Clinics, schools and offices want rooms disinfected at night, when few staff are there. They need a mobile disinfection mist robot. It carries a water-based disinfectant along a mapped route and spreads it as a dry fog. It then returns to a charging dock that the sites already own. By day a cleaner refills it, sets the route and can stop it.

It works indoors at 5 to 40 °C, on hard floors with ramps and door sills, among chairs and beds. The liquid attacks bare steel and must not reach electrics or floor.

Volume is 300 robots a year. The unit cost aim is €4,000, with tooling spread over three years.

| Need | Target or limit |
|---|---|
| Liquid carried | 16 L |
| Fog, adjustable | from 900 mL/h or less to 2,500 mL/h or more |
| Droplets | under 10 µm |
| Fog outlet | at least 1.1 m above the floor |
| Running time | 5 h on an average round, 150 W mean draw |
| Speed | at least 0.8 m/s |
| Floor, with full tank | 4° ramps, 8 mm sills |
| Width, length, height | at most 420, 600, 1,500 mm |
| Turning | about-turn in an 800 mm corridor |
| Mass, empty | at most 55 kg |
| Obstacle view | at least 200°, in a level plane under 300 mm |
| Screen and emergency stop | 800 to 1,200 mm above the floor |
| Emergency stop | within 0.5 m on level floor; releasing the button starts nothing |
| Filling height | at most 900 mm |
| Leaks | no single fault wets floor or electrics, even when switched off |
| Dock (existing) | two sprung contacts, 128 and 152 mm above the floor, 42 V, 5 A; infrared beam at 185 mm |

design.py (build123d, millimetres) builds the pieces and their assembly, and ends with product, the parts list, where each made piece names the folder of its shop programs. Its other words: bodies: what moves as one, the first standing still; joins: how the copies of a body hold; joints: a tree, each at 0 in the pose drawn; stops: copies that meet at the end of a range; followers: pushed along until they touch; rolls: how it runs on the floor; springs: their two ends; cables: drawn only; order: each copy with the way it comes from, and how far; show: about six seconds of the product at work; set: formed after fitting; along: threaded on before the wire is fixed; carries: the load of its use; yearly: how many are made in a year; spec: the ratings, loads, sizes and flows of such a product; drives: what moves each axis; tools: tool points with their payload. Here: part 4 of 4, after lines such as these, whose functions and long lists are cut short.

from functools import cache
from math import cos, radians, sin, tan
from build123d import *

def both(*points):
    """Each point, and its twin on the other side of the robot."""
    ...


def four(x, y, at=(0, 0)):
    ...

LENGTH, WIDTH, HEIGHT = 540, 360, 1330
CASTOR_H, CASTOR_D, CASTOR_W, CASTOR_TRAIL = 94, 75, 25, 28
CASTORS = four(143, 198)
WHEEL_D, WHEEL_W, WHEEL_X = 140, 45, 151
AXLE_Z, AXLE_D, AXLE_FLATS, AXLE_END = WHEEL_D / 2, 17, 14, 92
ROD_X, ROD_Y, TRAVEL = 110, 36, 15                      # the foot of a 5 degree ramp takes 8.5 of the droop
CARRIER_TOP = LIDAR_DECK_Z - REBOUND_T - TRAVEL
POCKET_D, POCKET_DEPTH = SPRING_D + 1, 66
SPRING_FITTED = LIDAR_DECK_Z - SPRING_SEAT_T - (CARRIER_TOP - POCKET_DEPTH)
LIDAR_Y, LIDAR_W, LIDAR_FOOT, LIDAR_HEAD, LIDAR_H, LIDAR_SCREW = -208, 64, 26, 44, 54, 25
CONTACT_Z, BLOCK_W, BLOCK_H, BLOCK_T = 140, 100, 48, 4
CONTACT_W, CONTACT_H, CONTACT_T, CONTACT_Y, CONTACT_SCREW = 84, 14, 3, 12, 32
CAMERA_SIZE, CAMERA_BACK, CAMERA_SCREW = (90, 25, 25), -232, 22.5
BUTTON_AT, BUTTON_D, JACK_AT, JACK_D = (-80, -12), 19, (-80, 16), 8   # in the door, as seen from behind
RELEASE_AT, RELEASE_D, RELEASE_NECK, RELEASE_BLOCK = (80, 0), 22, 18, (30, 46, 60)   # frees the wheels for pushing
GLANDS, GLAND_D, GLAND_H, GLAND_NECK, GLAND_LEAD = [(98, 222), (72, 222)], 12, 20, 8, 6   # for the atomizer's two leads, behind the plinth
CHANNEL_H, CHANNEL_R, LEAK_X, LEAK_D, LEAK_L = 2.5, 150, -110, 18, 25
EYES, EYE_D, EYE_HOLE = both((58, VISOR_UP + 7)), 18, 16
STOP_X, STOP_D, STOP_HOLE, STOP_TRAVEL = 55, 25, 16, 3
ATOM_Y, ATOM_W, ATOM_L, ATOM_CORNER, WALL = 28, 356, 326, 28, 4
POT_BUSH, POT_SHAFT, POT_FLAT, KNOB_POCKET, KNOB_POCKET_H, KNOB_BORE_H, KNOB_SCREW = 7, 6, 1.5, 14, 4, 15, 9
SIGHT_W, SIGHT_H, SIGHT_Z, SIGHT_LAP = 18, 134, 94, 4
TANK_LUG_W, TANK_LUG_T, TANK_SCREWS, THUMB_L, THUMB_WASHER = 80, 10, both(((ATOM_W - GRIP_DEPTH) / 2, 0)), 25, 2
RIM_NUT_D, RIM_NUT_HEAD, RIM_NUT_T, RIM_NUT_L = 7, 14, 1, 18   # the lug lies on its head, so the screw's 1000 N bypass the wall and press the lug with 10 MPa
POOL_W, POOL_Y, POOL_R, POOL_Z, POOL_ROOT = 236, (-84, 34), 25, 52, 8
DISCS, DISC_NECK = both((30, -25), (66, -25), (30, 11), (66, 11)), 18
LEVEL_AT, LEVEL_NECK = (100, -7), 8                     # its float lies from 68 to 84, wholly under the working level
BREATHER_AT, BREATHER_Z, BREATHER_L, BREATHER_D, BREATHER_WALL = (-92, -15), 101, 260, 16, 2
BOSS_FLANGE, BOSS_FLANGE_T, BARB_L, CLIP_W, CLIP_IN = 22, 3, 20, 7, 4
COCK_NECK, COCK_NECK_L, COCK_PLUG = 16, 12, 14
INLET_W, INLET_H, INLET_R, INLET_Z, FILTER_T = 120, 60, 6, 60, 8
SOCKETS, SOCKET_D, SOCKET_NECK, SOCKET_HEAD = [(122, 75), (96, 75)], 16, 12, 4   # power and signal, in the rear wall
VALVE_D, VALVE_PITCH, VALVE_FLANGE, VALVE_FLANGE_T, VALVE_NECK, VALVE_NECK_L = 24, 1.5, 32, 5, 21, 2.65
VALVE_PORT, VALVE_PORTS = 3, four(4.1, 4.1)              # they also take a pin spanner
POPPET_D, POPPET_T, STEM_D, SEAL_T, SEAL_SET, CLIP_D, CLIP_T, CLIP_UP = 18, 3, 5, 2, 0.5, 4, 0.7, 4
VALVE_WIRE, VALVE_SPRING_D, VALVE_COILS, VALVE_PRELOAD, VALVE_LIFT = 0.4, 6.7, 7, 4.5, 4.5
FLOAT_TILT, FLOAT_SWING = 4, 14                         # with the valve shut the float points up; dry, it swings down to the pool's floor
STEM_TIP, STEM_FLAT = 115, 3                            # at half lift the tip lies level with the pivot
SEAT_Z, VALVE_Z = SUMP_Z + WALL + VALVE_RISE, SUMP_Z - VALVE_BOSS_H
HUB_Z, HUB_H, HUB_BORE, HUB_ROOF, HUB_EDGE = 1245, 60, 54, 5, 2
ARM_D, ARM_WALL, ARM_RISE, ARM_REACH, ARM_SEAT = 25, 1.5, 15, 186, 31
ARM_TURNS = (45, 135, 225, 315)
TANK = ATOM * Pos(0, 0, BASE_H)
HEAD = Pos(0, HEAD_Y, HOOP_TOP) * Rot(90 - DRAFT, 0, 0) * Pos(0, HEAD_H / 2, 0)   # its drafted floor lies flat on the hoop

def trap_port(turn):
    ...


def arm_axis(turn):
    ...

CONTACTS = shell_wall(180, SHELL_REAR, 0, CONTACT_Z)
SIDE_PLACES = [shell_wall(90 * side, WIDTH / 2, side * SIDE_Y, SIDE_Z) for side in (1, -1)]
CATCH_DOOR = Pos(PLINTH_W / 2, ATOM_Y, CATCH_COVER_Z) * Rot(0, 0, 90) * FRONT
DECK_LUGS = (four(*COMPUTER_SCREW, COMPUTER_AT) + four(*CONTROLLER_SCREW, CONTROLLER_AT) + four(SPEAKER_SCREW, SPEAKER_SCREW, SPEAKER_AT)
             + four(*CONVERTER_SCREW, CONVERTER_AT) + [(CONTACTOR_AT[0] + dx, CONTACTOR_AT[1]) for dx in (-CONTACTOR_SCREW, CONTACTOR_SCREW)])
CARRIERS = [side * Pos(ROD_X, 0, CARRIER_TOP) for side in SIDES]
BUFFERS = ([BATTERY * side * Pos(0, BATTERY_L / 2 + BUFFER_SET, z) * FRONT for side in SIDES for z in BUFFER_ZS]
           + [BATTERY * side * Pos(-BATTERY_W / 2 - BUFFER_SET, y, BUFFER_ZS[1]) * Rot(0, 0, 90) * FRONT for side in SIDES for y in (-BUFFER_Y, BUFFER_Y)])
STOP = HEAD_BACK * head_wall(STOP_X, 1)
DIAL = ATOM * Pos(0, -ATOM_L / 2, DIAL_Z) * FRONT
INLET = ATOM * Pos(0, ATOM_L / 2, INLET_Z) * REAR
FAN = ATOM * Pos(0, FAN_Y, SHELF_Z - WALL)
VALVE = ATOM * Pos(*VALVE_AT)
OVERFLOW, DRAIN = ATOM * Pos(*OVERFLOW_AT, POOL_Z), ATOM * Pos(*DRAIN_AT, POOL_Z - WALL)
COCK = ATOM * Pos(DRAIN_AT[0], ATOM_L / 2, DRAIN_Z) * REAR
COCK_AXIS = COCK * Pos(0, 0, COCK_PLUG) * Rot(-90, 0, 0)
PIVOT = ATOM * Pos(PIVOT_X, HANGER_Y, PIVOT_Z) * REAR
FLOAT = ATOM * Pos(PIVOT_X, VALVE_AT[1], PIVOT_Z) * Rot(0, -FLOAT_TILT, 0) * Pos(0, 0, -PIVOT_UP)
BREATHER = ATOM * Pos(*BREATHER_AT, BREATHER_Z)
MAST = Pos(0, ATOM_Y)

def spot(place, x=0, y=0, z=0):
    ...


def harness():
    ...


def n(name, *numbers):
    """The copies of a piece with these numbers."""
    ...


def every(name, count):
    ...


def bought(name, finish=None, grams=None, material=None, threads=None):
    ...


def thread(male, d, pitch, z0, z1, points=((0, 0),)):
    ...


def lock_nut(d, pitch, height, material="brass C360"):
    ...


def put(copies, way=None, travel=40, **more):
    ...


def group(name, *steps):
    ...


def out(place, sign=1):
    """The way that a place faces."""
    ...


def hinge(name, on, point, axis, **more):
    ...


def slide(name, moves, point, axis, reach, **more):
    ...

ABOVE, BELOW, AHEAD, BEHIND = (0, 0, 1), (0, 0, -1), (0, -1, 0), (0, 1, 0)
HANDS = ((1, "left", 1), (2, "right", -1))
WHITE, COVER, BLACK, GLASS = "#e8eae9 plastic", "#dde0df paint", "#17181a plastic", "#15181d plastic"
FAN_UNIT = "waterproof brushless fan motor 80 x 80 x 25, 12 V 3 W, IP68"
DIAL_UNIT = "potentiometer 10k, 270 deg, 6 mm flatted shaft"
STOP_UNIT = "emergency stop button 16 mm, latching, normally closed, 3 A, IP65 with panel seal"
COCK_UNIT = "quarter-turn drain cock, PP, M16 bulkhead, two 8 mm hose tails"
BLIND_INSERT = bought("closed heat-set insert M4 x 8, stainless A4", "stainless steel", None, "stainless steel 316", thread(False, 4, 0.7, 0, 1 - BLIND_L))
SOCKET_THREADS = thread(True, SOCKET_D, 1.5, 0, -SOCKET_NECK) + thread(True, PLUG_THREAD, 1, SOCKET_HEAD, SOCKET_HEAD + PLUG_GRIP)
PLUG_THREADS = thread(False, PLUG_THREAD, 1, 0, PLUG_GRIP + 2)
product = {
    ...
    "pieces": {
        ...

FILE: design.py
        "Motor driver": bought("two-channel hub servo driver 24 to 48 V, 15 A, 30 A peak, CAN", "black paint", 420, "aluminium 6063-T6"),
        "Brake relays": bought("short-circuit brake module for two brushless motors, changeover relays 30 A 60 V, shorting links on terminals, coils 12 V 3 W", BLACK, 190, "PA6"),
        "Contactor": bought("sealed DC contactor 50 A 80 V, coil 12 V 3 W", BLACK, 130, "PA6"),
        "Converter": bought("potted step-down converter 30 to 60 V in, 24 V 10 A out", "aluminium", 300, "aluminium 6063-T6"),
        "Computer": bought("fanless navigation computer 12 V 15 W", "dark grey paint", 800, "aluminium 6063-T6"),
        "Controller": bought("base controller with inertial sensor, analogue inputs and two relay outputs, 12 V 3 W", "dark grey paint", 120, "aluminium 6063-T6"),
        "Speaker": bought("loudspeaker 50 mm 4 ohm 3 W", "blackened steel", 60, "steel DC01"),
        "Lidar": bought("lidar 25 m, 12 V 3 W", BLACK, 190, "PC", thread(False, 3, 0.5, 0, 7, four(LIDAR_SCREW, LIDAR_SCREW))),
        "Depth camera": bought("depth camera USB 5 V 2 W", "dark grey paint", 75, "aluminium 6063-T6", thread(False, 3, 0.5, 0, 6, both((CAMERA_SCREW, 0)))),
        "Ultrasonic probe": bought("ultrasonic range sensor 18 mm in rubber sleeve, 5 V", "black rubber", 12, "rubber"),
        "Dock receiver": bought("infrared docking receiver 12 mm in rubber sleeve, two sectors, 5 V", "black rubber", 6, "rubber"),
        "Ring terminal": bought("crimp ring terminal M3, 1.5 mm2, tinned", "nickel", 0.8, "copper"),
        "Contact washer": bought("large washer ISO 7093, 3.2 x 9 x 0.8", "zinc steel", None, "mild steel S235"),
        "Power button": bought("latching push switch 19 mm 48 V 5 A", "chrome", 25, "stainless steel 304", thread(True, BUTTON_D, 1, 0, -12)),
        "Button nut": lock_nut(BUTTON_D, 1, 3),
        "Charging jack": bought("JACK 5.5x2.1"),
        "Jack nut": bought("ISO4035 M8x1"),
        "Release button": bought("latching push button 22 mm, flat head, IP65", "chrome", 25, "stainless steel 304", thread(True, RELEASE_D, 1, 0, -RELEASE_NECK)),
        "Release contacts": bought("switch block for 22 mm button, five normally closed contacts, 60 V 16 A", BLACK, 75, "PA6", thread(False, RELEASE_D, 1, 0, RELEASE_NECK + 2)),
        "Leak sensor": bought("capacitive liquid sensor M18, flat head with panel seal, IP67, 12 V", BLACK, 20, "PA6", thread(True, LEAK_D, 1, 0, -LEAK_L)),
        "Sensor nut": lock_nut(LEAK_D, 1, 4, "PA6"),
        "Cable gland": bought("cable gland M12 x 1.5 with sealing washer, IP68, for 3 to 6.5 mm", BLACK, 4, "PA6", thread(True, GLAND_D, 1.5, 0, -GLAND_NECK)),
        "Gland nut": lock_nut(GLAND_D, 1.5, 5, "PA6"),
        "Screen": bought("7 inch 1024 x 600 touch screen with quad-core computer, 12 V 6 W", GLASS, 320, "PC"),
        "Antenna": bought("self-adhesive antenna 2.4 and 5 GHz", BLACK, 2, "PC"),
        "Eye lamp": bought("panel lamp 16 mm white 5 V 0.1 W", "white plastic", 6, "PC", thread(True, EYE_HOLE, 1, 0, -12)),
        "Eye nut": lock_nut(EYE_HOLE, 1, 3, "PA6"),
        "Stop body": bought(STOP_UNIT, "chrome", 14, "PA6", thread(True, STOP_HOLE, 1, 0, -12)),
        "Stop mushroom": bought(STOP_UNIT, "#4a1c1c plastic", 4, "PA6"),
        "Stop nut": lock_nut(STOP_HOLE, 1, 3, "PA6"),
        "Transducer": bought("ultrasonic mist transducer 20 mm 1.7 MHz 28 W, 375 mL/h", "stainless steel", 30, "stainless steel 316", thread(True, DISC_NECK, 1.5, 0, -14)),
        "Transducer seal": bought("ORING 20x2", material="rubber FKM"),
        "Transducer nut": lock_nut(DISC_NECK, 1.5, 5, "PA6"),
        "Level switch": bought("reed float switch M8, 100 V 0.5 A", "white plastic", 10, "PP", thread(True, LEVEL_NECK, 1, 0, -14)),
        "Level seal": bought("ORING 10x2", material="rubber FKM"),
        "Oscillator": bought("potted eight-channel ultrasonic oscillator on heat sink, 24 V 216 W", "aluminium", 650, "aluminium 6063-T6"),
        "Fan frame": bought(FAN_UNIT, BLACK, 70, "PBT-GF30"),
        "Fan impeller": bought(FAN_UNIT, BLACK, 25, "PBT-GF30"),
        "Dial body": bought(DIAL_UNIT, "zinc steel", 7, "zinc", thread(True, POT_BUSH, 0.75, 0, 8)),
        "Dial shaft": bought(DIAL_UNIT, "aluminium", 2, "aluminium 6061-T6"),
        "Dial nut": lock_nut(POT_BUSH, 0.75, 2),
        "Tank lamp": bought("red and green lamp, 5 mm diode with common cathode, 20 mA", "#35503f plastic", 0.3, "PC"),
        "Atomizer socket": bought("panel connector M12 L-coded, 63 V 16 A, IP67, M16 neck", "nickel", 20, "brass C360", SOCKET_THREADS),
        "Atomizer plug": bought("angled cable connector M12 L-coded, 63 V 16 A, IP67", BLACK, 24, "PA6", PLUG_THREADS),
        "Signal socket": bought("panel connector M12 A-coded, 4 poles, 4 A, IP67, M16 neck", "nickel", 18, "brass C360", SOCKET_THREADS),
        "Signal plug": bought("angled cable connector M12 A-coded, 4 poles, 4 A, IP67", BLACK, 18, "PA6", PLUG_THREADS),
        "Socket nut": lock_nut(SOCKET_D, 1.5, 4),        "Pivot screw": bought("shoulder screw 5 x 30 M4, stainless A4", "stainless steel", None, "stainless steel 316", thread(True, 4, 0.7, 0, -4.5)),
        "Valve clip": bought("DIN6799 4", material="stainless steel 316"),
        "Valve ring": bought("ORING 21x2", material="rubber FKM"),
        "Cap seal": bought("ORING 59x2.5", material="rubber EPDM"),
        "Mast seal": bought("ORING 66x2.5", material="rubber EPDM"),
        "Nozzle seal": bought("ORING 67x2.5", material="rubber EPDM"),
        "Thumb screw": bought("knurled thumb screw DIN 464 M5 x 25, stainless A4", "stainless steel", None, "stainless steel 316", thread(True, 5, 0.8, 0, -THUMB_L)),
        "Thumb washer": bought("heavy washer DIN 7349, 5.3 x 15 x 2, stainless A4", "stainless steel", None, "stainless steel 316"),
        "Rim insert": {**bought("closed blind rivet nut M5, ribbed, large head, grip 3 to 5, stainless A4", "stainless steel", None, "stainless steel 316",
                                thread(False, 5, 0.8, -WALL - 2, 1 - RIM_NUT_L)), "set": True},
        "Shelf insert": BLIND_INSERT,
        "Fan insert": BLIND_INSERT,
        "Drain hose": bought("silicone hose 8 x 12", "white rubber", None, "silicone"),
        "Drain clip": bought("ear clip for 12 mm hose, stainless", "stainless steel", None, "stainless steel 304"),
        "Drain elbow": bought("weld-in elbow, PP, with 8 mm hose tail", WHITE, None, "PP"),
        "Cock body": bought(COCK_UNIT, WHITE, None, "PP", thread(True, COCK_NECK, 1.5, 0, -COCK_NECK_L)),
        "Cock plug": bought(COCK_UNIT, WHITE, None, "PP"),
        "Cock nut": lock_nut(COCK_NECK, 1.5, 4, "PA6"),
        "Release grommet": bought("rubber grommet 20 x 14 x 4", "black rubber", None, "rubber"),
        "Motor grommet": bought("rubber grommet 20 x 14 x 6", "black rubber", None, "rubber"),
        "Hoop grommet": bought("rubber grommet 20 x 14 x 1.5", "black rubber", None, "rubber"),
        "Head grommet": bought("rubber grommet 20 x 14 x 4", "black rubber", None, "rubber"),
        "Shell washer": bought("large washer ISO 7093, 6.4 x 18 x 1.6", "zinc steel", None, "mild steel S235"),
        "Rod washer": bought("heavy washer DIN 7349, 6.4 x 17 x 3", "zinc steel", None, "steel C45"),
        "Lidar grommet": bought("rubber grommet 30 x 24 x 3", "black rubber", None, "rubber"),
        "Deck grommet": bought("rubber grommet 30 x 24 x 4", "black rubber", None, "rubber"),
        **{name: bought(size, material="stainless steel 316") for size, names in {
            "ISO7380 M4x6": ("Hanger screw", "Grille screw"), "ISO7380 M4x8": ("Atomizer screw", "Tongue screw", "Door screw", "Cover screw"), "ISO7380 M4x30": ("Fan screw",),
            "ISO4762 M6x16": ("Plinth screw",), "ISO4762 M4x10": ("Oscillator screw",), "ISO4762 M3x6": ("Mist board screw",), "ISO4035 M8x1": ("Level nut",),
            "ISO4017 M6x16": ("Level screw",), "ISO4035 M6": ("Float nut",), "ISO7089 M4": ("Pivot washer",), "CLINCH M4": ("Oscillator nut",),
            "INSERT M6x6": ("Float insert",)}.items() for name in names},
        **{name: bought(size) for size, names in {
            "ISO4762 M6x16": ("Floor screw", "Rod screw", "Post screw", "Deck screw", "Hoop screw"), "ISO4762 M6x25": ("Clamp screw",),
            "ISO4762 M4x6": ("Bracket screw", "Strap screw"), "ISO4762 M4x8": ("Driver screw", "Unit screw", "Relay screw", "Head screw", "Dock screw"), "ISO4762 M5x10": ("Tray screw",),
            "ISO4762 M3x6": ("Camera screw", "Power board screw"), "ISO4762 M3x8": ("Lidar screw",),
            "ISO7380 M6x16": ("Shell top screw",), "ISO7380 M5x10": ("Head bolt",), "ISO7380 M4x8": ("Shell side screw",), "ISO7380 M4x10": ("Shell rear screw",),
            "STUD M3x20": ("Contact stud",), "ISO4026 M4x16": ("Knob screw",), "TAPPING 2.9x9.5": ("Screen screw",),
            "ISO4032 M3": ("Contact nut", "Terminal nut"), "CLINCH M4": ("Bracket nut", "Dock nut", "Plinth nut", "Cover nut", "Door nut"), "STANDOFF M3x10": ("Power standoff", "Mist standoff"),
            "INSERT M4x4": ("Head insert", "Floor insert", "Grille insert")}.items() for name in names},
        "Castor bolt": bought("ISO4017 M6x10", "blackened steel"),
        # The hardened kind of clinch nut, made for stainless sheet
        "Pivot nut": bought("CLINCH M4", material="stainless steel 17-4PH"),
    },
    "bodies": {
        "frame": ["Floor plate-1"],
        **{f"{hand} carrier": [f"{p}-{k}" for p in ("Wheel carrier", "Axle clamp", "Motor stator", "Motor encoder")]
           + n("Ball bushing", *range(4 * k - 3, 4 * k + 1)) + n("Clamp screw", 2 * k - 1, 2 * k) for k, hand, _ in HANDS},
        **{f"{hand} wheel": [f"Motor rotor-{k}", f"Tyre-{k}"] + n("Motor bearing", 2 * k - 1, 2 * k) for k, hand, _ in HANDS},
        **{f"swivel {k}": [f"Castor fork-{k}"] for k in range(1, 5)},
        **{f"castor {k}": [f"Castor wheel-{k}"] for k in range(1, 5)},
        "dial": ["Dial shaft-1", "Knob-1", "Knob screw-1"],
        "fan": ["Fan impeller-1"],
        "float": ["Float-1", "Float lid-1", "Float insert-1", "Level screw-1", "Float nut-1"],
        "poppet": ["Valve stem-1", "Valve seal-1", "Valve clip-1"],
        "mushroom": ["Stop mushroom-1"],
        "drain cock": ["Cock plug-1"],
    },
    "joins": [
        # Screws of frame, castors, axle clamps, fan and contacts go in with threadlocker, which is not listed
        *[[f"Ball bushing-{k}", f"Wheel carrier-{(k + 3) // 4}", "glue"] for k in range(1, 9)],
        *[[f"Rebound washer-{k + top}", f"Guide rod-{k}", "press"] for k in range(1, 5) for top in (0, 4)],
        *[[f"Motor stator-{k}", f"Axle clamp-{k}", "clamp"] for k in (1, 2)],
        *[[c, "Battery strap-1", "glue"] for c in ["Battery pad-1"] + every("Battery buffer", 8)],
        *[[c, "Dock bracket-1", "press"] for c in every("Dock nut", 2)],
        *[[f"Bracket nut-{k}", f"Shell bracket-{k}", "press"] for k in (1, 2)],
        ["Front window-1", "Lower shell-1", "glue"],
        *[[c, "Lower shell-1", "press"] for c in every("Ultrasonic probe", 2) + ["Dock receiver-1"]],
        # The charging current passes metal only: strip, clinched stud, and a terminal between two nuts.
        *[[f"Contact stud-{k}", f"Charging contact-{2 - (k - 1) // 2}", "press"] for k in range(1, 5)],
        *[[c, "Band cover-1", "press"] for c in every("Door nut", 4)],
        *[[c, "Band cover-1", "glue"] for c in every("Post collar", 4)],
        ["Catch tray-1", "Band cover-1", "rests"],
        ["Air filter-2", "Service door-1", "glue"],
        ["Screen gasket-1", "Head back-1", "glue"],
        *[[c, "Top deck-1", "press"] for c in every("Power standoff", 4)],
        *[[c, "Plinth-1", "press"] for c in every("Plinth nut", 2) + every("Cover nut", 2)],
        # The hoop is TIG welded and ground flush.
        *[[f"Hoop leg-{k}", f"Hoop foot-{k}", "weld"] for k in (1, 2)],
        *[[f"Hoop cap-{k}", c, "weld"] for k in (1, 2) for c in (f"Hoop leg-{k}", "Hoop bar-1")],
        *[[f"Hoop cheek-{k}", c, "weld"] for k in range(1, 5) for c in (f"Hoop leg-{(k + 1) // 2}", f"Hoop cap-{(k + 1) // 2}", "Hoop bar-1")],
        *[[c, "Head face-1", "press"] for c in every("Head insert", 4)],
        *[[c, "Head face-1", "glue"] for c in every("Antenna", 2)],
        *[[c, "Atomizer base-1", "press"] for c in every("Floor insert", 6) + every("Shelf insert", 2) + every("Fan insert", 4) + every("Grille insert", 4) + ["Air filter-1"]],
        *[[c, "Atomizer base-1", "stake"] for c in every("Rim insert", 2)],
        *[[c, "Atomizer floor-1", "press"] for c in every("Mist standoff", 4) + every("Oscillator nut", 4)],
        ["Pivot nut-1", "Float hanger-1", "press"],
        ["Float insert-1", "Float-1", "press"],
        ["Tank lamp-1", "Dial panel-1", "glue"],
        # PP to PP: window, lugs, feet, hood and lid are hot-plate welded, round fittings are spin-welded, the breather has a hot-gas seam, and the top panel is tacked along its edge.
        ["Float lid-1", "Float-1", "weld"],
        ["Level window-1", "Tank-1", "weld"],
        *[[c, "Tank-1", "weld"] for c in ["Valve boss-1", "Filler neck-1", "Breather pipe-1"] + every("Tank lug", 2) + every("Tank foot", 4)],
        *[[c, "Atomizer base-1", "weld"] for c in ("Air chimney-1", "Overflow pipe-1", "Drain elbow-1", "Inlet hood-1")],
        *[["Drain hose-1", c, "press"] for c in ("Drain elbow-1", "Cock body-1")],
        *[[c, "Drain hose-1", "clamp"] for c in every("Drain clip", 2)],
        ["Valve seal-1", "Valve stem-1", "press"],
        ["Top panel-1", "Tank-1", "weld"],
        *[["Mast seal-1", c, "press"] for c in ("Collar-1", "Tank-1")],
        *[["Nozzle seal-1", c, "press"] for c in ("Nozzle hub-1", "Mast-1")],
        ["Mast-1", "Collar-1", "glue"],
        *[[c, "Nozzle hub-1", "glue"] for c in every("Nozzle arm", 4)],
    ],

    "joints": [
        *[slide(f"{hand} suspension", f"{hand} carrier", (side * ROD_X, 0, CARRIER_TOP), ABOVE, [-TRAVEL, TRAVEL]) for _, hand, side in HANDS],
        *[hinge(f"{hand} wheel", f"{hand} carrier", (side * WHEEL_X, 0, AXLE_Z), (1, 0, 0)) for _, hand, side in HANDS],
        *[hinge(f"swivel {k}", "frame", (x, y, CASTOR_H), ABOVE) for k, (x, y) in enumerate(CASTORS, 1)],
        *[hinge(f"castor {k}", f"swivel {k}", (x, y + CASTOR_TRAIL, CASTOR_D / 2), (1, 0, 0)) for k, (x, y) in enumerate(CASTORS, 1)],
        hinge("dial", "frame", spot(DIAL), BEHIND, range=[-135, 135], holds_by=["Dial shaft-1", "Dial body-1"]),
        hinge("fan", "frame", spot(FAN), ABOVE),
        hinge("float", "frame", spot(PIVOT), BEHIND, range=[0, FLOAT_SWING], holds_by="load"),
        # With the cock open the float stays down, so the tank runs out through the pool too; a loose hose on its outer tail leads to a bucket.
        hinge("drain cock", "frame", spot(COCK_AXIS), ABOVE, range=[0, 90], holds_by=["Cock plug-1", "Cock body-1"]),
        slide("feed valve", "poppet", spot(VALVE, z=SEAT_Z), ABOVE, [0, VALVE_LIFT]),
        slide("stop button", "mushroom", spot(STOP), out(STOP, -1), [0, STOP_TRAVEL], holds_by=["Stop mushroom-1", "Stop body-1"]),
    ],
    "stops": [
        *[{"joint": f"{hand} suspension", "at": -TRAVEL, "between": [f"Wheel carrier-{k}", f"Rebound washer-{2 * k}"]} for k, hand, _ in HANDS],
        *[{"joint": f"{hand} suspension", "at": TRAVEL, "between": [f"Wheel carrier-{k}", f"Rebound washer-{2 * k + 4}"]} for k, hand, _ in HANDS],
        {"joint": "feed valve", "at": 0, "between": ["Valve seal-1", "Valve body-1"]},
        {"joint": "stop button", "at": STOP_TRAVEL, "between": ["Stop mushroom-1", "Stop body-1"]},
    ],
    "followers": [{"joint": "feed valve", "between": ["Valve stem-1", "Level screw-1"], "toward": -1}],
    "springs": [
        *[{"copy": f"Wheel spring-{k}", "from": [f"{hand} carrier", list(spot(p, z=-POCKET_DEPTH))], "to": ["frame", list(spot(p, z=SPRING_FITTED - POCKET_DEPTH))]}
          for (k, hand, _), p in zip(HANDS, CARRIERS)],
        {"copy": "Valve spring-1", "from": ["poppet", list(spot(VALVE, z=STEM_TIP + CLIP_UP + CLIP_T))], "to": ["frame", list(spot(VALVE, z=VALVE_Z - VALVE_FLANGE_T))]},
    ],
    "drives": [
        *[{"joint": f"{hand} wheel", "by": [f"Motor stator-{k}", f"Motor rotor-{k}"], "rated": 5, "peak": 9, "speed": 820, "brake": False} for k, hand, _ in HANDS],
        {"joint": "fan", "by": ["Fan frame-1", "Fan impeller-1"], "rated": 0.006, "peak": 0.01, "speed": 18000, "brake": False},
    ],
    "rolls": {"along": list(AHEAD), "wheels": [[f"{hand} wheel", f"Tyre-{k}"] for k, hand, _ in HANDS] + [[f"castor {k}", f"Castor wheel-{k}"] for k in range(1, 5)]},
    "tools": [{"on": "Tank-1", "at": list(spot(TANK, z=SIGHT_Z)), "payload_kg": 16}],
    "carries": [{"on": ["Tank-1"], "newtons": 160}],
    # Supply rails
    #   36 V battery, 30 A fuse, to the power board; dock contacts and jack charge it through diodes, 42 V 5 A.
    #   36 V behind the contactor: motor driver 15 A, and 10 A for the converter, which gives the atomizer 24 V 10 A; each is fused.
    #   12 V 5 A from the board's converter, behind the power button: computer, controller, screen and coils, 3.3 A in all.
    # Stop
    #   The button drops a latching relay, which halts the driver and tells the controller; 0.75 s later the contactor opens and the brake relays drop.
    #   Dropped, these short the motors' phases, as they do whenever the robot is off or without power.
    #   The shorting links, two for each motor, run through the release button. Latched in, it opens them, with or without power, and the robot is pushed with about 15 N;
    #   its fifth contact lies in series with the stop button, so the robot cannot drive while its brake is released.
    #   A short does not hold at rest: stopped on a 5 degree ramp the robot creeps at 0.1 m/s, so it is parked and docked on level floor only.
    #   Only the controller sets the latch again, on a reset at the screen, once it has seen the bus fall; the bus is precharged for 0.75 s.
    # Loads and inputs
    #   Hub motors with their encoders: one cable through each axle, by the brake relays to the motor driver. Driver: CAN from the controller.
    #   Lidar, depth camera, speaker, screen: computer. Eye lamps and antennas: screen.
    #   Ultrasonic probes, dock receiver, leak sensor, and the voltages of dock, jack and bus: controller.
    #   With 0.2 L in the catch tray the controller stops fog and wheels, and calls by speaker and screen.
    #   Mist board: 24 V by the power plug; the controller's contact, by the signal plug, switches its 12 V, and the level switch reports back that way.
    #   It reads the dial and feeds fan, tank lamp and the oscillator, which has one lead to each transducer.
    # Each lead ends in a keyed plug and is tied to the posts. The battery's has slack to let its tray down, the door's to lay it aside,
    # and the three that are fast in the band's roof to be plugged in before it goes on. Inner plugs, ties and slack are not drawn
    "cables": harness(),
    "order": [
        put("Floor plate-1"),
        put(every("Motor grommet", 2), ABOVE),
        *[put([f"Castor {p}-{k}" for p in ("plate", "fork", "wheel")], BELOW) for k in range(1, 5)],
        put(every("Castor bolt", 16), BELOW, 10),
        put(every("Main post", 6) + every("Lidar post", 2) + every("Guide rod", 4), ABOVE),
        put(every("Floor screw", 8) + every("Rod washer", 4), BELOW),
        put(every("Rod screw", 4), BELOW),
        put(every("Rebound washer", 4), ABOVE, 120),
        *[step for k, hand, side in HANDS for step in (
            group(f"{hand} carrier", put(f"Wheel carrier-{k}"), put(n("Ball bushing", 4 * k - 3, 4 * k - 1), ABOVE, 70), put(n("Ball bushing", 4 * k - 2, 4 * k), ABOVE)),
            put(f"@{hand} carrier", ABOVE, 160),
            put([f"Motor stator-{k}", f"Motor encoder-{k}", f"Motor rotor-{k}", f"Tyre-{k}"] + n("Motor bearing", 2 * k - 1, 2 * k), BELOW, 100))],
        put(every("Axle clamp", 2), BELOW),
        put(every("Clamp screw", 4), BELOW),
        put(every("Wheel spring", 2) + n("Rebound washer", 5, 6, 7, 8), ABOVE, 90),
        put(every("Spring seat", 2), ABOVE),
        put(["Motor driver-1", "Fuse holder-1"], ABOVE, 180),
        group("camera", put("Camera bracket-1"), put("Depth camera-1", AHEAD), put(every("Camera screw", 2), BEHIND)),
        put("@camera", ABOVE, 120),
        *[step for k, _, side in HANDS for step in (
            group(f"bracket {k}", put(f"Shell bracket-{k}"), put(f"Bracket nut-{k}", out(SIDE_PLACES[k - 1], -1), 10)), put(f"@bracket {k}", ABOVE))],
        group("dock bracket", put("Dock bracket-1"), put(every("Dock nut", 2), out(CONTACTS, -1), 10)),
        put("@dock bracket", ABOVE),
        put(every("Bracket screw", 6) + every("Driver screw", 6) + every("Dock screw", 2), ABOVE),
        group("lidar deck", put("Lidar deck-1"), put(["Lidar grommet-1", "Lidar-1", "Brake relays-1"], ABOVE), put(every("Lidar screw", 4), BELOW),
              put(every("Relay screw", 4), ABOVE)),
        put("@lidar deck", ABOVE, 90),
        put(n("Rod washer", 5, 6, 7, 8), ABOVE),
        put(n("Rod screw", 5, 6, 7, 8), ABOVE),
        *[group(f"contact {k}", put(f"Charging contact-{k}"), put(n("Contact stud", 5 - 2 * k, 6 - 2 * k), out(CONTACTS))) for k in (1, 2)],
        group("shell", put("Lower shell-1"), put("Front window-1", BEHIND), put(["Contact block-1", "Dock receiver-1"] + every("Ultrasonic probe", 2), out(CONTACTS)),
              put("@contact 1", out(CONTACTS)), put("@contact 2", out(CONTACTS)),
              *[put(every(name, count), out(CONTACTS, -1)) for name, count in (("Contact washer", 4), ("Contact nut", 4), ("Ring terminal", 2), ("Terminal nut", 2))]),
        put("@shell", ABOVE, 200),
        put(every("Shell washer", 2), ABOVE),
        put(every("Shell top screw", 2), ABOVE),
        *[put(f"Shell side screw-{k}", out(p)) for k, p in enumerate(SIDE_PLACES, 1)],
        put(every("Shell rear screw", 2), out(CONTACTS)),
        group("top deck", put("Top deck-1"), put(every("Power standoff", 4), BELOW), put(every("Deck grommet", 3) + ["Release grommet-1"], ABOVE),
              put(every("Plinth post", 4) + every("Hoop post", 4), ABOVE), put(every("Post screw", 8), BELOW)),
        put("@top deck", ABOVE),
        put(every("Deck screw", 6), ABOVE),
        put(["Power board-1", "Computer-1", "Controller-1", "Speaker-1", "Converter-1", "Contactor-1"], ABOVE, 140),
        put(every("Power board screw", 4) + every("Unit screw", len(DECK_LUGS)), ABOVE),
        group("band", put("Band cover-1"), put(every("Door nut", 4), AHEAD, 10), put(every("Hoop grommet", 2) + every("Cable gland", 2) + ["Leak sensor-1"], ABOVE),
              put(every("Gland nut", 2) + ["Sensor nut-1"], BELOW)),
        put("@band", ABOVE, 150),
        put(every("Post collar", 4), ABOVE),
        group("door", put("Service door-1"), put(["Power button-1", "Charging jack-1", "Release button-1"], BEHIND),
              put(["Button nut-1", "Jack nut-1", "Release contacts-1"], AHEAD), put("Air filter-2", AHEAD, 70)),
        put("@door", BEHIND),
        put(every("Door screw", 4), BEHIND),
        group("plinth", put("Plinth-1"), put(every("Plinth nut", 2), AHEAD, 10), put(every("Cover nut", 2), out(CATCH_DOOR, -1), 10)),
        put("@plinth", ABOVE),
        put(every("Plinth screw", 4), ABOVE),
        put("Catch tray-1", out(CATCH_DOOR), WIDTH),
        put("Catch cover-1", out(CATCH_DOOR)),
        put(every("Cover screw", 2), out(CATCH_DOOR)),
        group("level screw", put("Level screw-1"), put("Float nut-1", out(FLOAT, -1))),
        group("float body", put("Float-1"), put("Float lid-1", out(FLOAT, -1)), put("Float insert-1", out(FLOAT)), put("@level screw", out(FLOAT))),
        group("float", put("Float hanger-1"), put("Pivot nut-1", AHEAD, 10), put("Pivot washer-1", BEHIND), put("@float body", BEHIND), put("Pivot screw-1", BEHIND)),
        group("atomizer floor", put("Atomizer floor-1"), put(every("Mist standoff", 4) + every("Oscillator nut", 4), BELOW), put(["Oscillator-1", "Mist board-1"], ABOVE),
              put(every("Oscillator screw", 4) + every("Mist board screw", 4), ABOVE)),
        group("atomizer", put("Atomizer base-1"), put(every("Floor insert", 6), BELOW), put(every("Fan insert", 4) + ["Drain elbow-1"], BELOW, 120),
              put(every("Shelf insert", 2) + every("Rim insert", 2) + ["Air chimney-1"], ABOVE, 60), put(every("Grille insert", 4) + ["Inlet hood-1"], BEHIND),
              put("Overflow pipe-1", ABOVE, 170), put(["Atomizer socket-1", "Signal socket-1"], BEHIND), put(every("Socket nut", 2), path=[[0, -60, 0], [0, 0, -100]]),
              put("Drain hose-1", BEHIND, 150), put(every("Drain clip", 2), BEHIND, 150), put("Cock nut-1", path=[[0, -2, 0], [40, 0, 0], [0, 0, -8], [0, -45, 0], [0, 0, -40]]),
              put(["Cock body-1", "Cock plug-1"], BEHIND),
              put(every("Transducer seal", 8) + ["Level seal-1"], ABOVE, 120), put(every("Transducer", 8) + ["Level switch-1"], ABOVE, 130),
              put(every("Transducer nut", 8) + ["Level nut-1"], BELOW, 60), put("Overflow trap-1", ABOVE, 110),
              put(["Fan frame-1", "Fan impeller-1"], BELOW, 130), put(every("Fan screw", 4), BELOW),
              put("@float", ABOVE, 90), put(every("Hanger screw", 2), ABOVE),
              put("Dial panel-1", AHEAD),
              put(["Dial body-1", "Dial shaft-1"], path=[[0, 20, 0], [0, 0, -65], [0, 40, 0], [0, 0, -60]]),
              put("Tank lamp-1", path=[[0, 20, 0], [0, 0, -100], [0, 40, 0], [0, 0, -60]]),
              put("Dial nut-1", AHEAD), put("Knob-1", AHEAD), put("Knob screw-1", BELOW, 25),
              put("Air filter-1", BEHIND), put("Air grille-1", BEHIND), put(every("Grille screw", 4), BEHIND),
              put("Basin gasket-1", ABOVE), put("@atomizer floor", BELOW, 60), put(every("Atomizer screw", 6), BELOW)),
        put("@atomizer", ABOVE),
        put(every("Tongue screw", 2), BEHIND),
        group("poppet", put("Valve stem-1"), put("Valve seal-1", BELOW, 50)),
        group("valve", put("Valve body-1"), put("Valve ring-1", ABOVE), put("@poppet", ABOVE, 50), put("Valve spring-1", BELOW), put("Valve clip-1", (-1, 0, 0), 15)),
        group("tank", put("Tank-1"), put("Level window-1", AHEAD), put(["Valve boss-1"] + every("Tank foot", 4) + every("Tank lug", 2), BELOW), put("Filler neck-1", ABOVE),
              put("Breather pipe-1", BELOW, BREATHER_L), put("Top panel-1", ABOVE), put("@valve", BELOW)),
        put("@tank", ABOVE, 70),
        *[put(f"Thumb {part}-{k}", path=[[0, 0, THUMB_L + 2], [40 * side, 0, 0]]) for part in ("washer", "screw") for k, _, side in HANDS],
        group("hoop", put("Hoop bar-1"), put(every("Hoop leg", 2), BELOW), put(n("Hoop cheek", 1, 4), AHEAD), put(n("Hoop cheek", 2, 3), BEHIND),
              put(every("Hoop cap", 2), ABOVE), put(every("Hoop foot", 2), BELOW)),
        put("@hoop", path=[[0, 0, 5], [0, 100, 0]]),
        put(every("Hoop screw", 4), ABOVE),
        put(["Atomizer plug-1", "Signal plug-1"], BEHIND, 12),
        group("head back", put("Head back-1"), put("Screen gasket-1", out(HEAD), 60), put("Screen-1", out(HEAD), 60), put(every("Screen screw", 4), out(HEAD)),
              put(["Stop body-1", "Stop mushroom-1"], out(STOP)), put("Stop nut-1", path=[out(STOP, -32), out(HEAD, 50)])),
        put("@head back", ABOVE),
        put(["Head plate-1"] + every("Head grommet", 2), path=[[0, 0, 10], [0, -50, 0]]),
        put(every("Head bolt", 2), BELOW, 60),
        group("head face", put("Head face-1"), put(every("Head insert", 4) + every("Antenna", 2), out(HEAD, -1)), put("Visor-1", out(HEAD)),
              put(every("Eye lamp", 2), out(HEAD)), put(every("Eye nut", 2), out(HEAD, -1))),
        put("@head face", out(HEAD)),
        put(every("Head screw", 4), out(HEAD, -1), 60),
        group("cap", put("Fill cap-1"), put("Cap seal-1", BELOW)),
        put("@cap", ABOVE),
        group("mast", put("Collar-1"), put("Mast seal-1", BELOW), put("Mast-1", ABOVE)),
        put("@mast", ABOVE, 50),
        group("nozzle", put("Nozzle hub-1"), put("Nozzle seal-1", BELOW), *[put(f"Nozzle arm-{k}", out(arm_axis(turn))) for k, turn in enumerate(ARM_TURNS, 1)]),
        put("@nozzle", ABOVE, 50),
        group("strap", put("Battery strap-1"), put("Battery pad-1", BELOW, 90), *[put(f"Battery buffer-{k}", path=[out(p, 5), [0, 0, -90]]) for k, p in enumerate(BUFFERS, 1)]),
        group("battery", put("Battery tray-1"), put("Battery-1", ABOVE), put("@strap", ABOVE, 90), put(every("Strap screw", 4), ABOVE)),
        put("@battery", BELOW, 90),
        put(every("Tray screw", 4), BELOW),
    ],
    "show": [
        {"move": {"dial": 120, "fan": 720}, "light": True, "seconds": 1},
        {"move": {"roll": 700, "fan": 3600, "float": FLOAT_SWING}, "seconds": 2},
        {"move": {"left wheel": 120, "right wheel": -120, "swivel 1": -60, "swivel 2": -120, "swivel 3": 60, "swivel 4": 120, "fan": 5400}, "seconds": 1.2},
        {"move": {"left wheel": 0, "right wheel": 0, "swivel 1": 0, "swivel 2": 0, "swivel 3": 0, "swivel 4": 0, "fan": 6840, "float": 0}, "seconds": 1},
        {"move": {"roll": 1100, "left suspension": 6, "right suspension": 6, "fan": 8640}, "seconds": 0.8},
        {"move": {"roll": 1400, "left suspension": 0, "right suspension": 0, "dial": 0, "fan": 9720}, "seconds": 1},
    ],
    # 150 W is the mean of a round; at full fog it draws 290 W.
    "spec": {"size": [WIDTH, LENGTH, HEIGHT], "grams": 49000, "volts": 36, "watts": 150, "run_hours": 5,
             "loads": [{"on": "Charging contact-1", "newtons": 143, "way": list(AHEAD), "at": list(spot(CONTACTS, 0, CONTACT_Y, BLOCK_T + CONTACT_T))}],
             "flows": [{"of": "air", "bar": 0.001, "in": list(spot(INLET, z=-FILTER_T - 5)), "out": list(spot(MAST * Pos(0, 0, HUB_Z) * arm_axis(ARM_TURNS[0]), z=ARM_REACH - 5)), "bore": 15},
                       {"of": "water", "bar": 0.02, "in": list(spot(VALVE, POPPET_D, 0, SEAT_Z + 6)), "out": list(spot(VALVE, *VALVE_PORTS[0], VALVE_Z - 3)),
                        "open": {"feed valve": 3}, "shut": {"feed valve": 0}, "bore": 1.5},
                       {"of": "air", "bar": 0.001, "in": list(spot(BREATHER, z=3)), "out": list(spot(BREATHER, z=BREATHER_L - 3)), "bore": 10},
                       {"of": "water", "bar": 0.001, "in": list(spot(OVERFLOW * trap_port(0), z=-1)), "out": list(spot(OVERFLOW, z=-POOL_Z)), "bore": 2.5},
                       {"of": "water", "bar": 0.005, "in": list(spot(DRAIN)), "out": list(spot(COCK, z=2 * COCK_PLUG + BARB_L - 3)),
                        "open": {"drain cock": 90}, "shut": {"drain cock": 0}, "bore": 5}]},
}
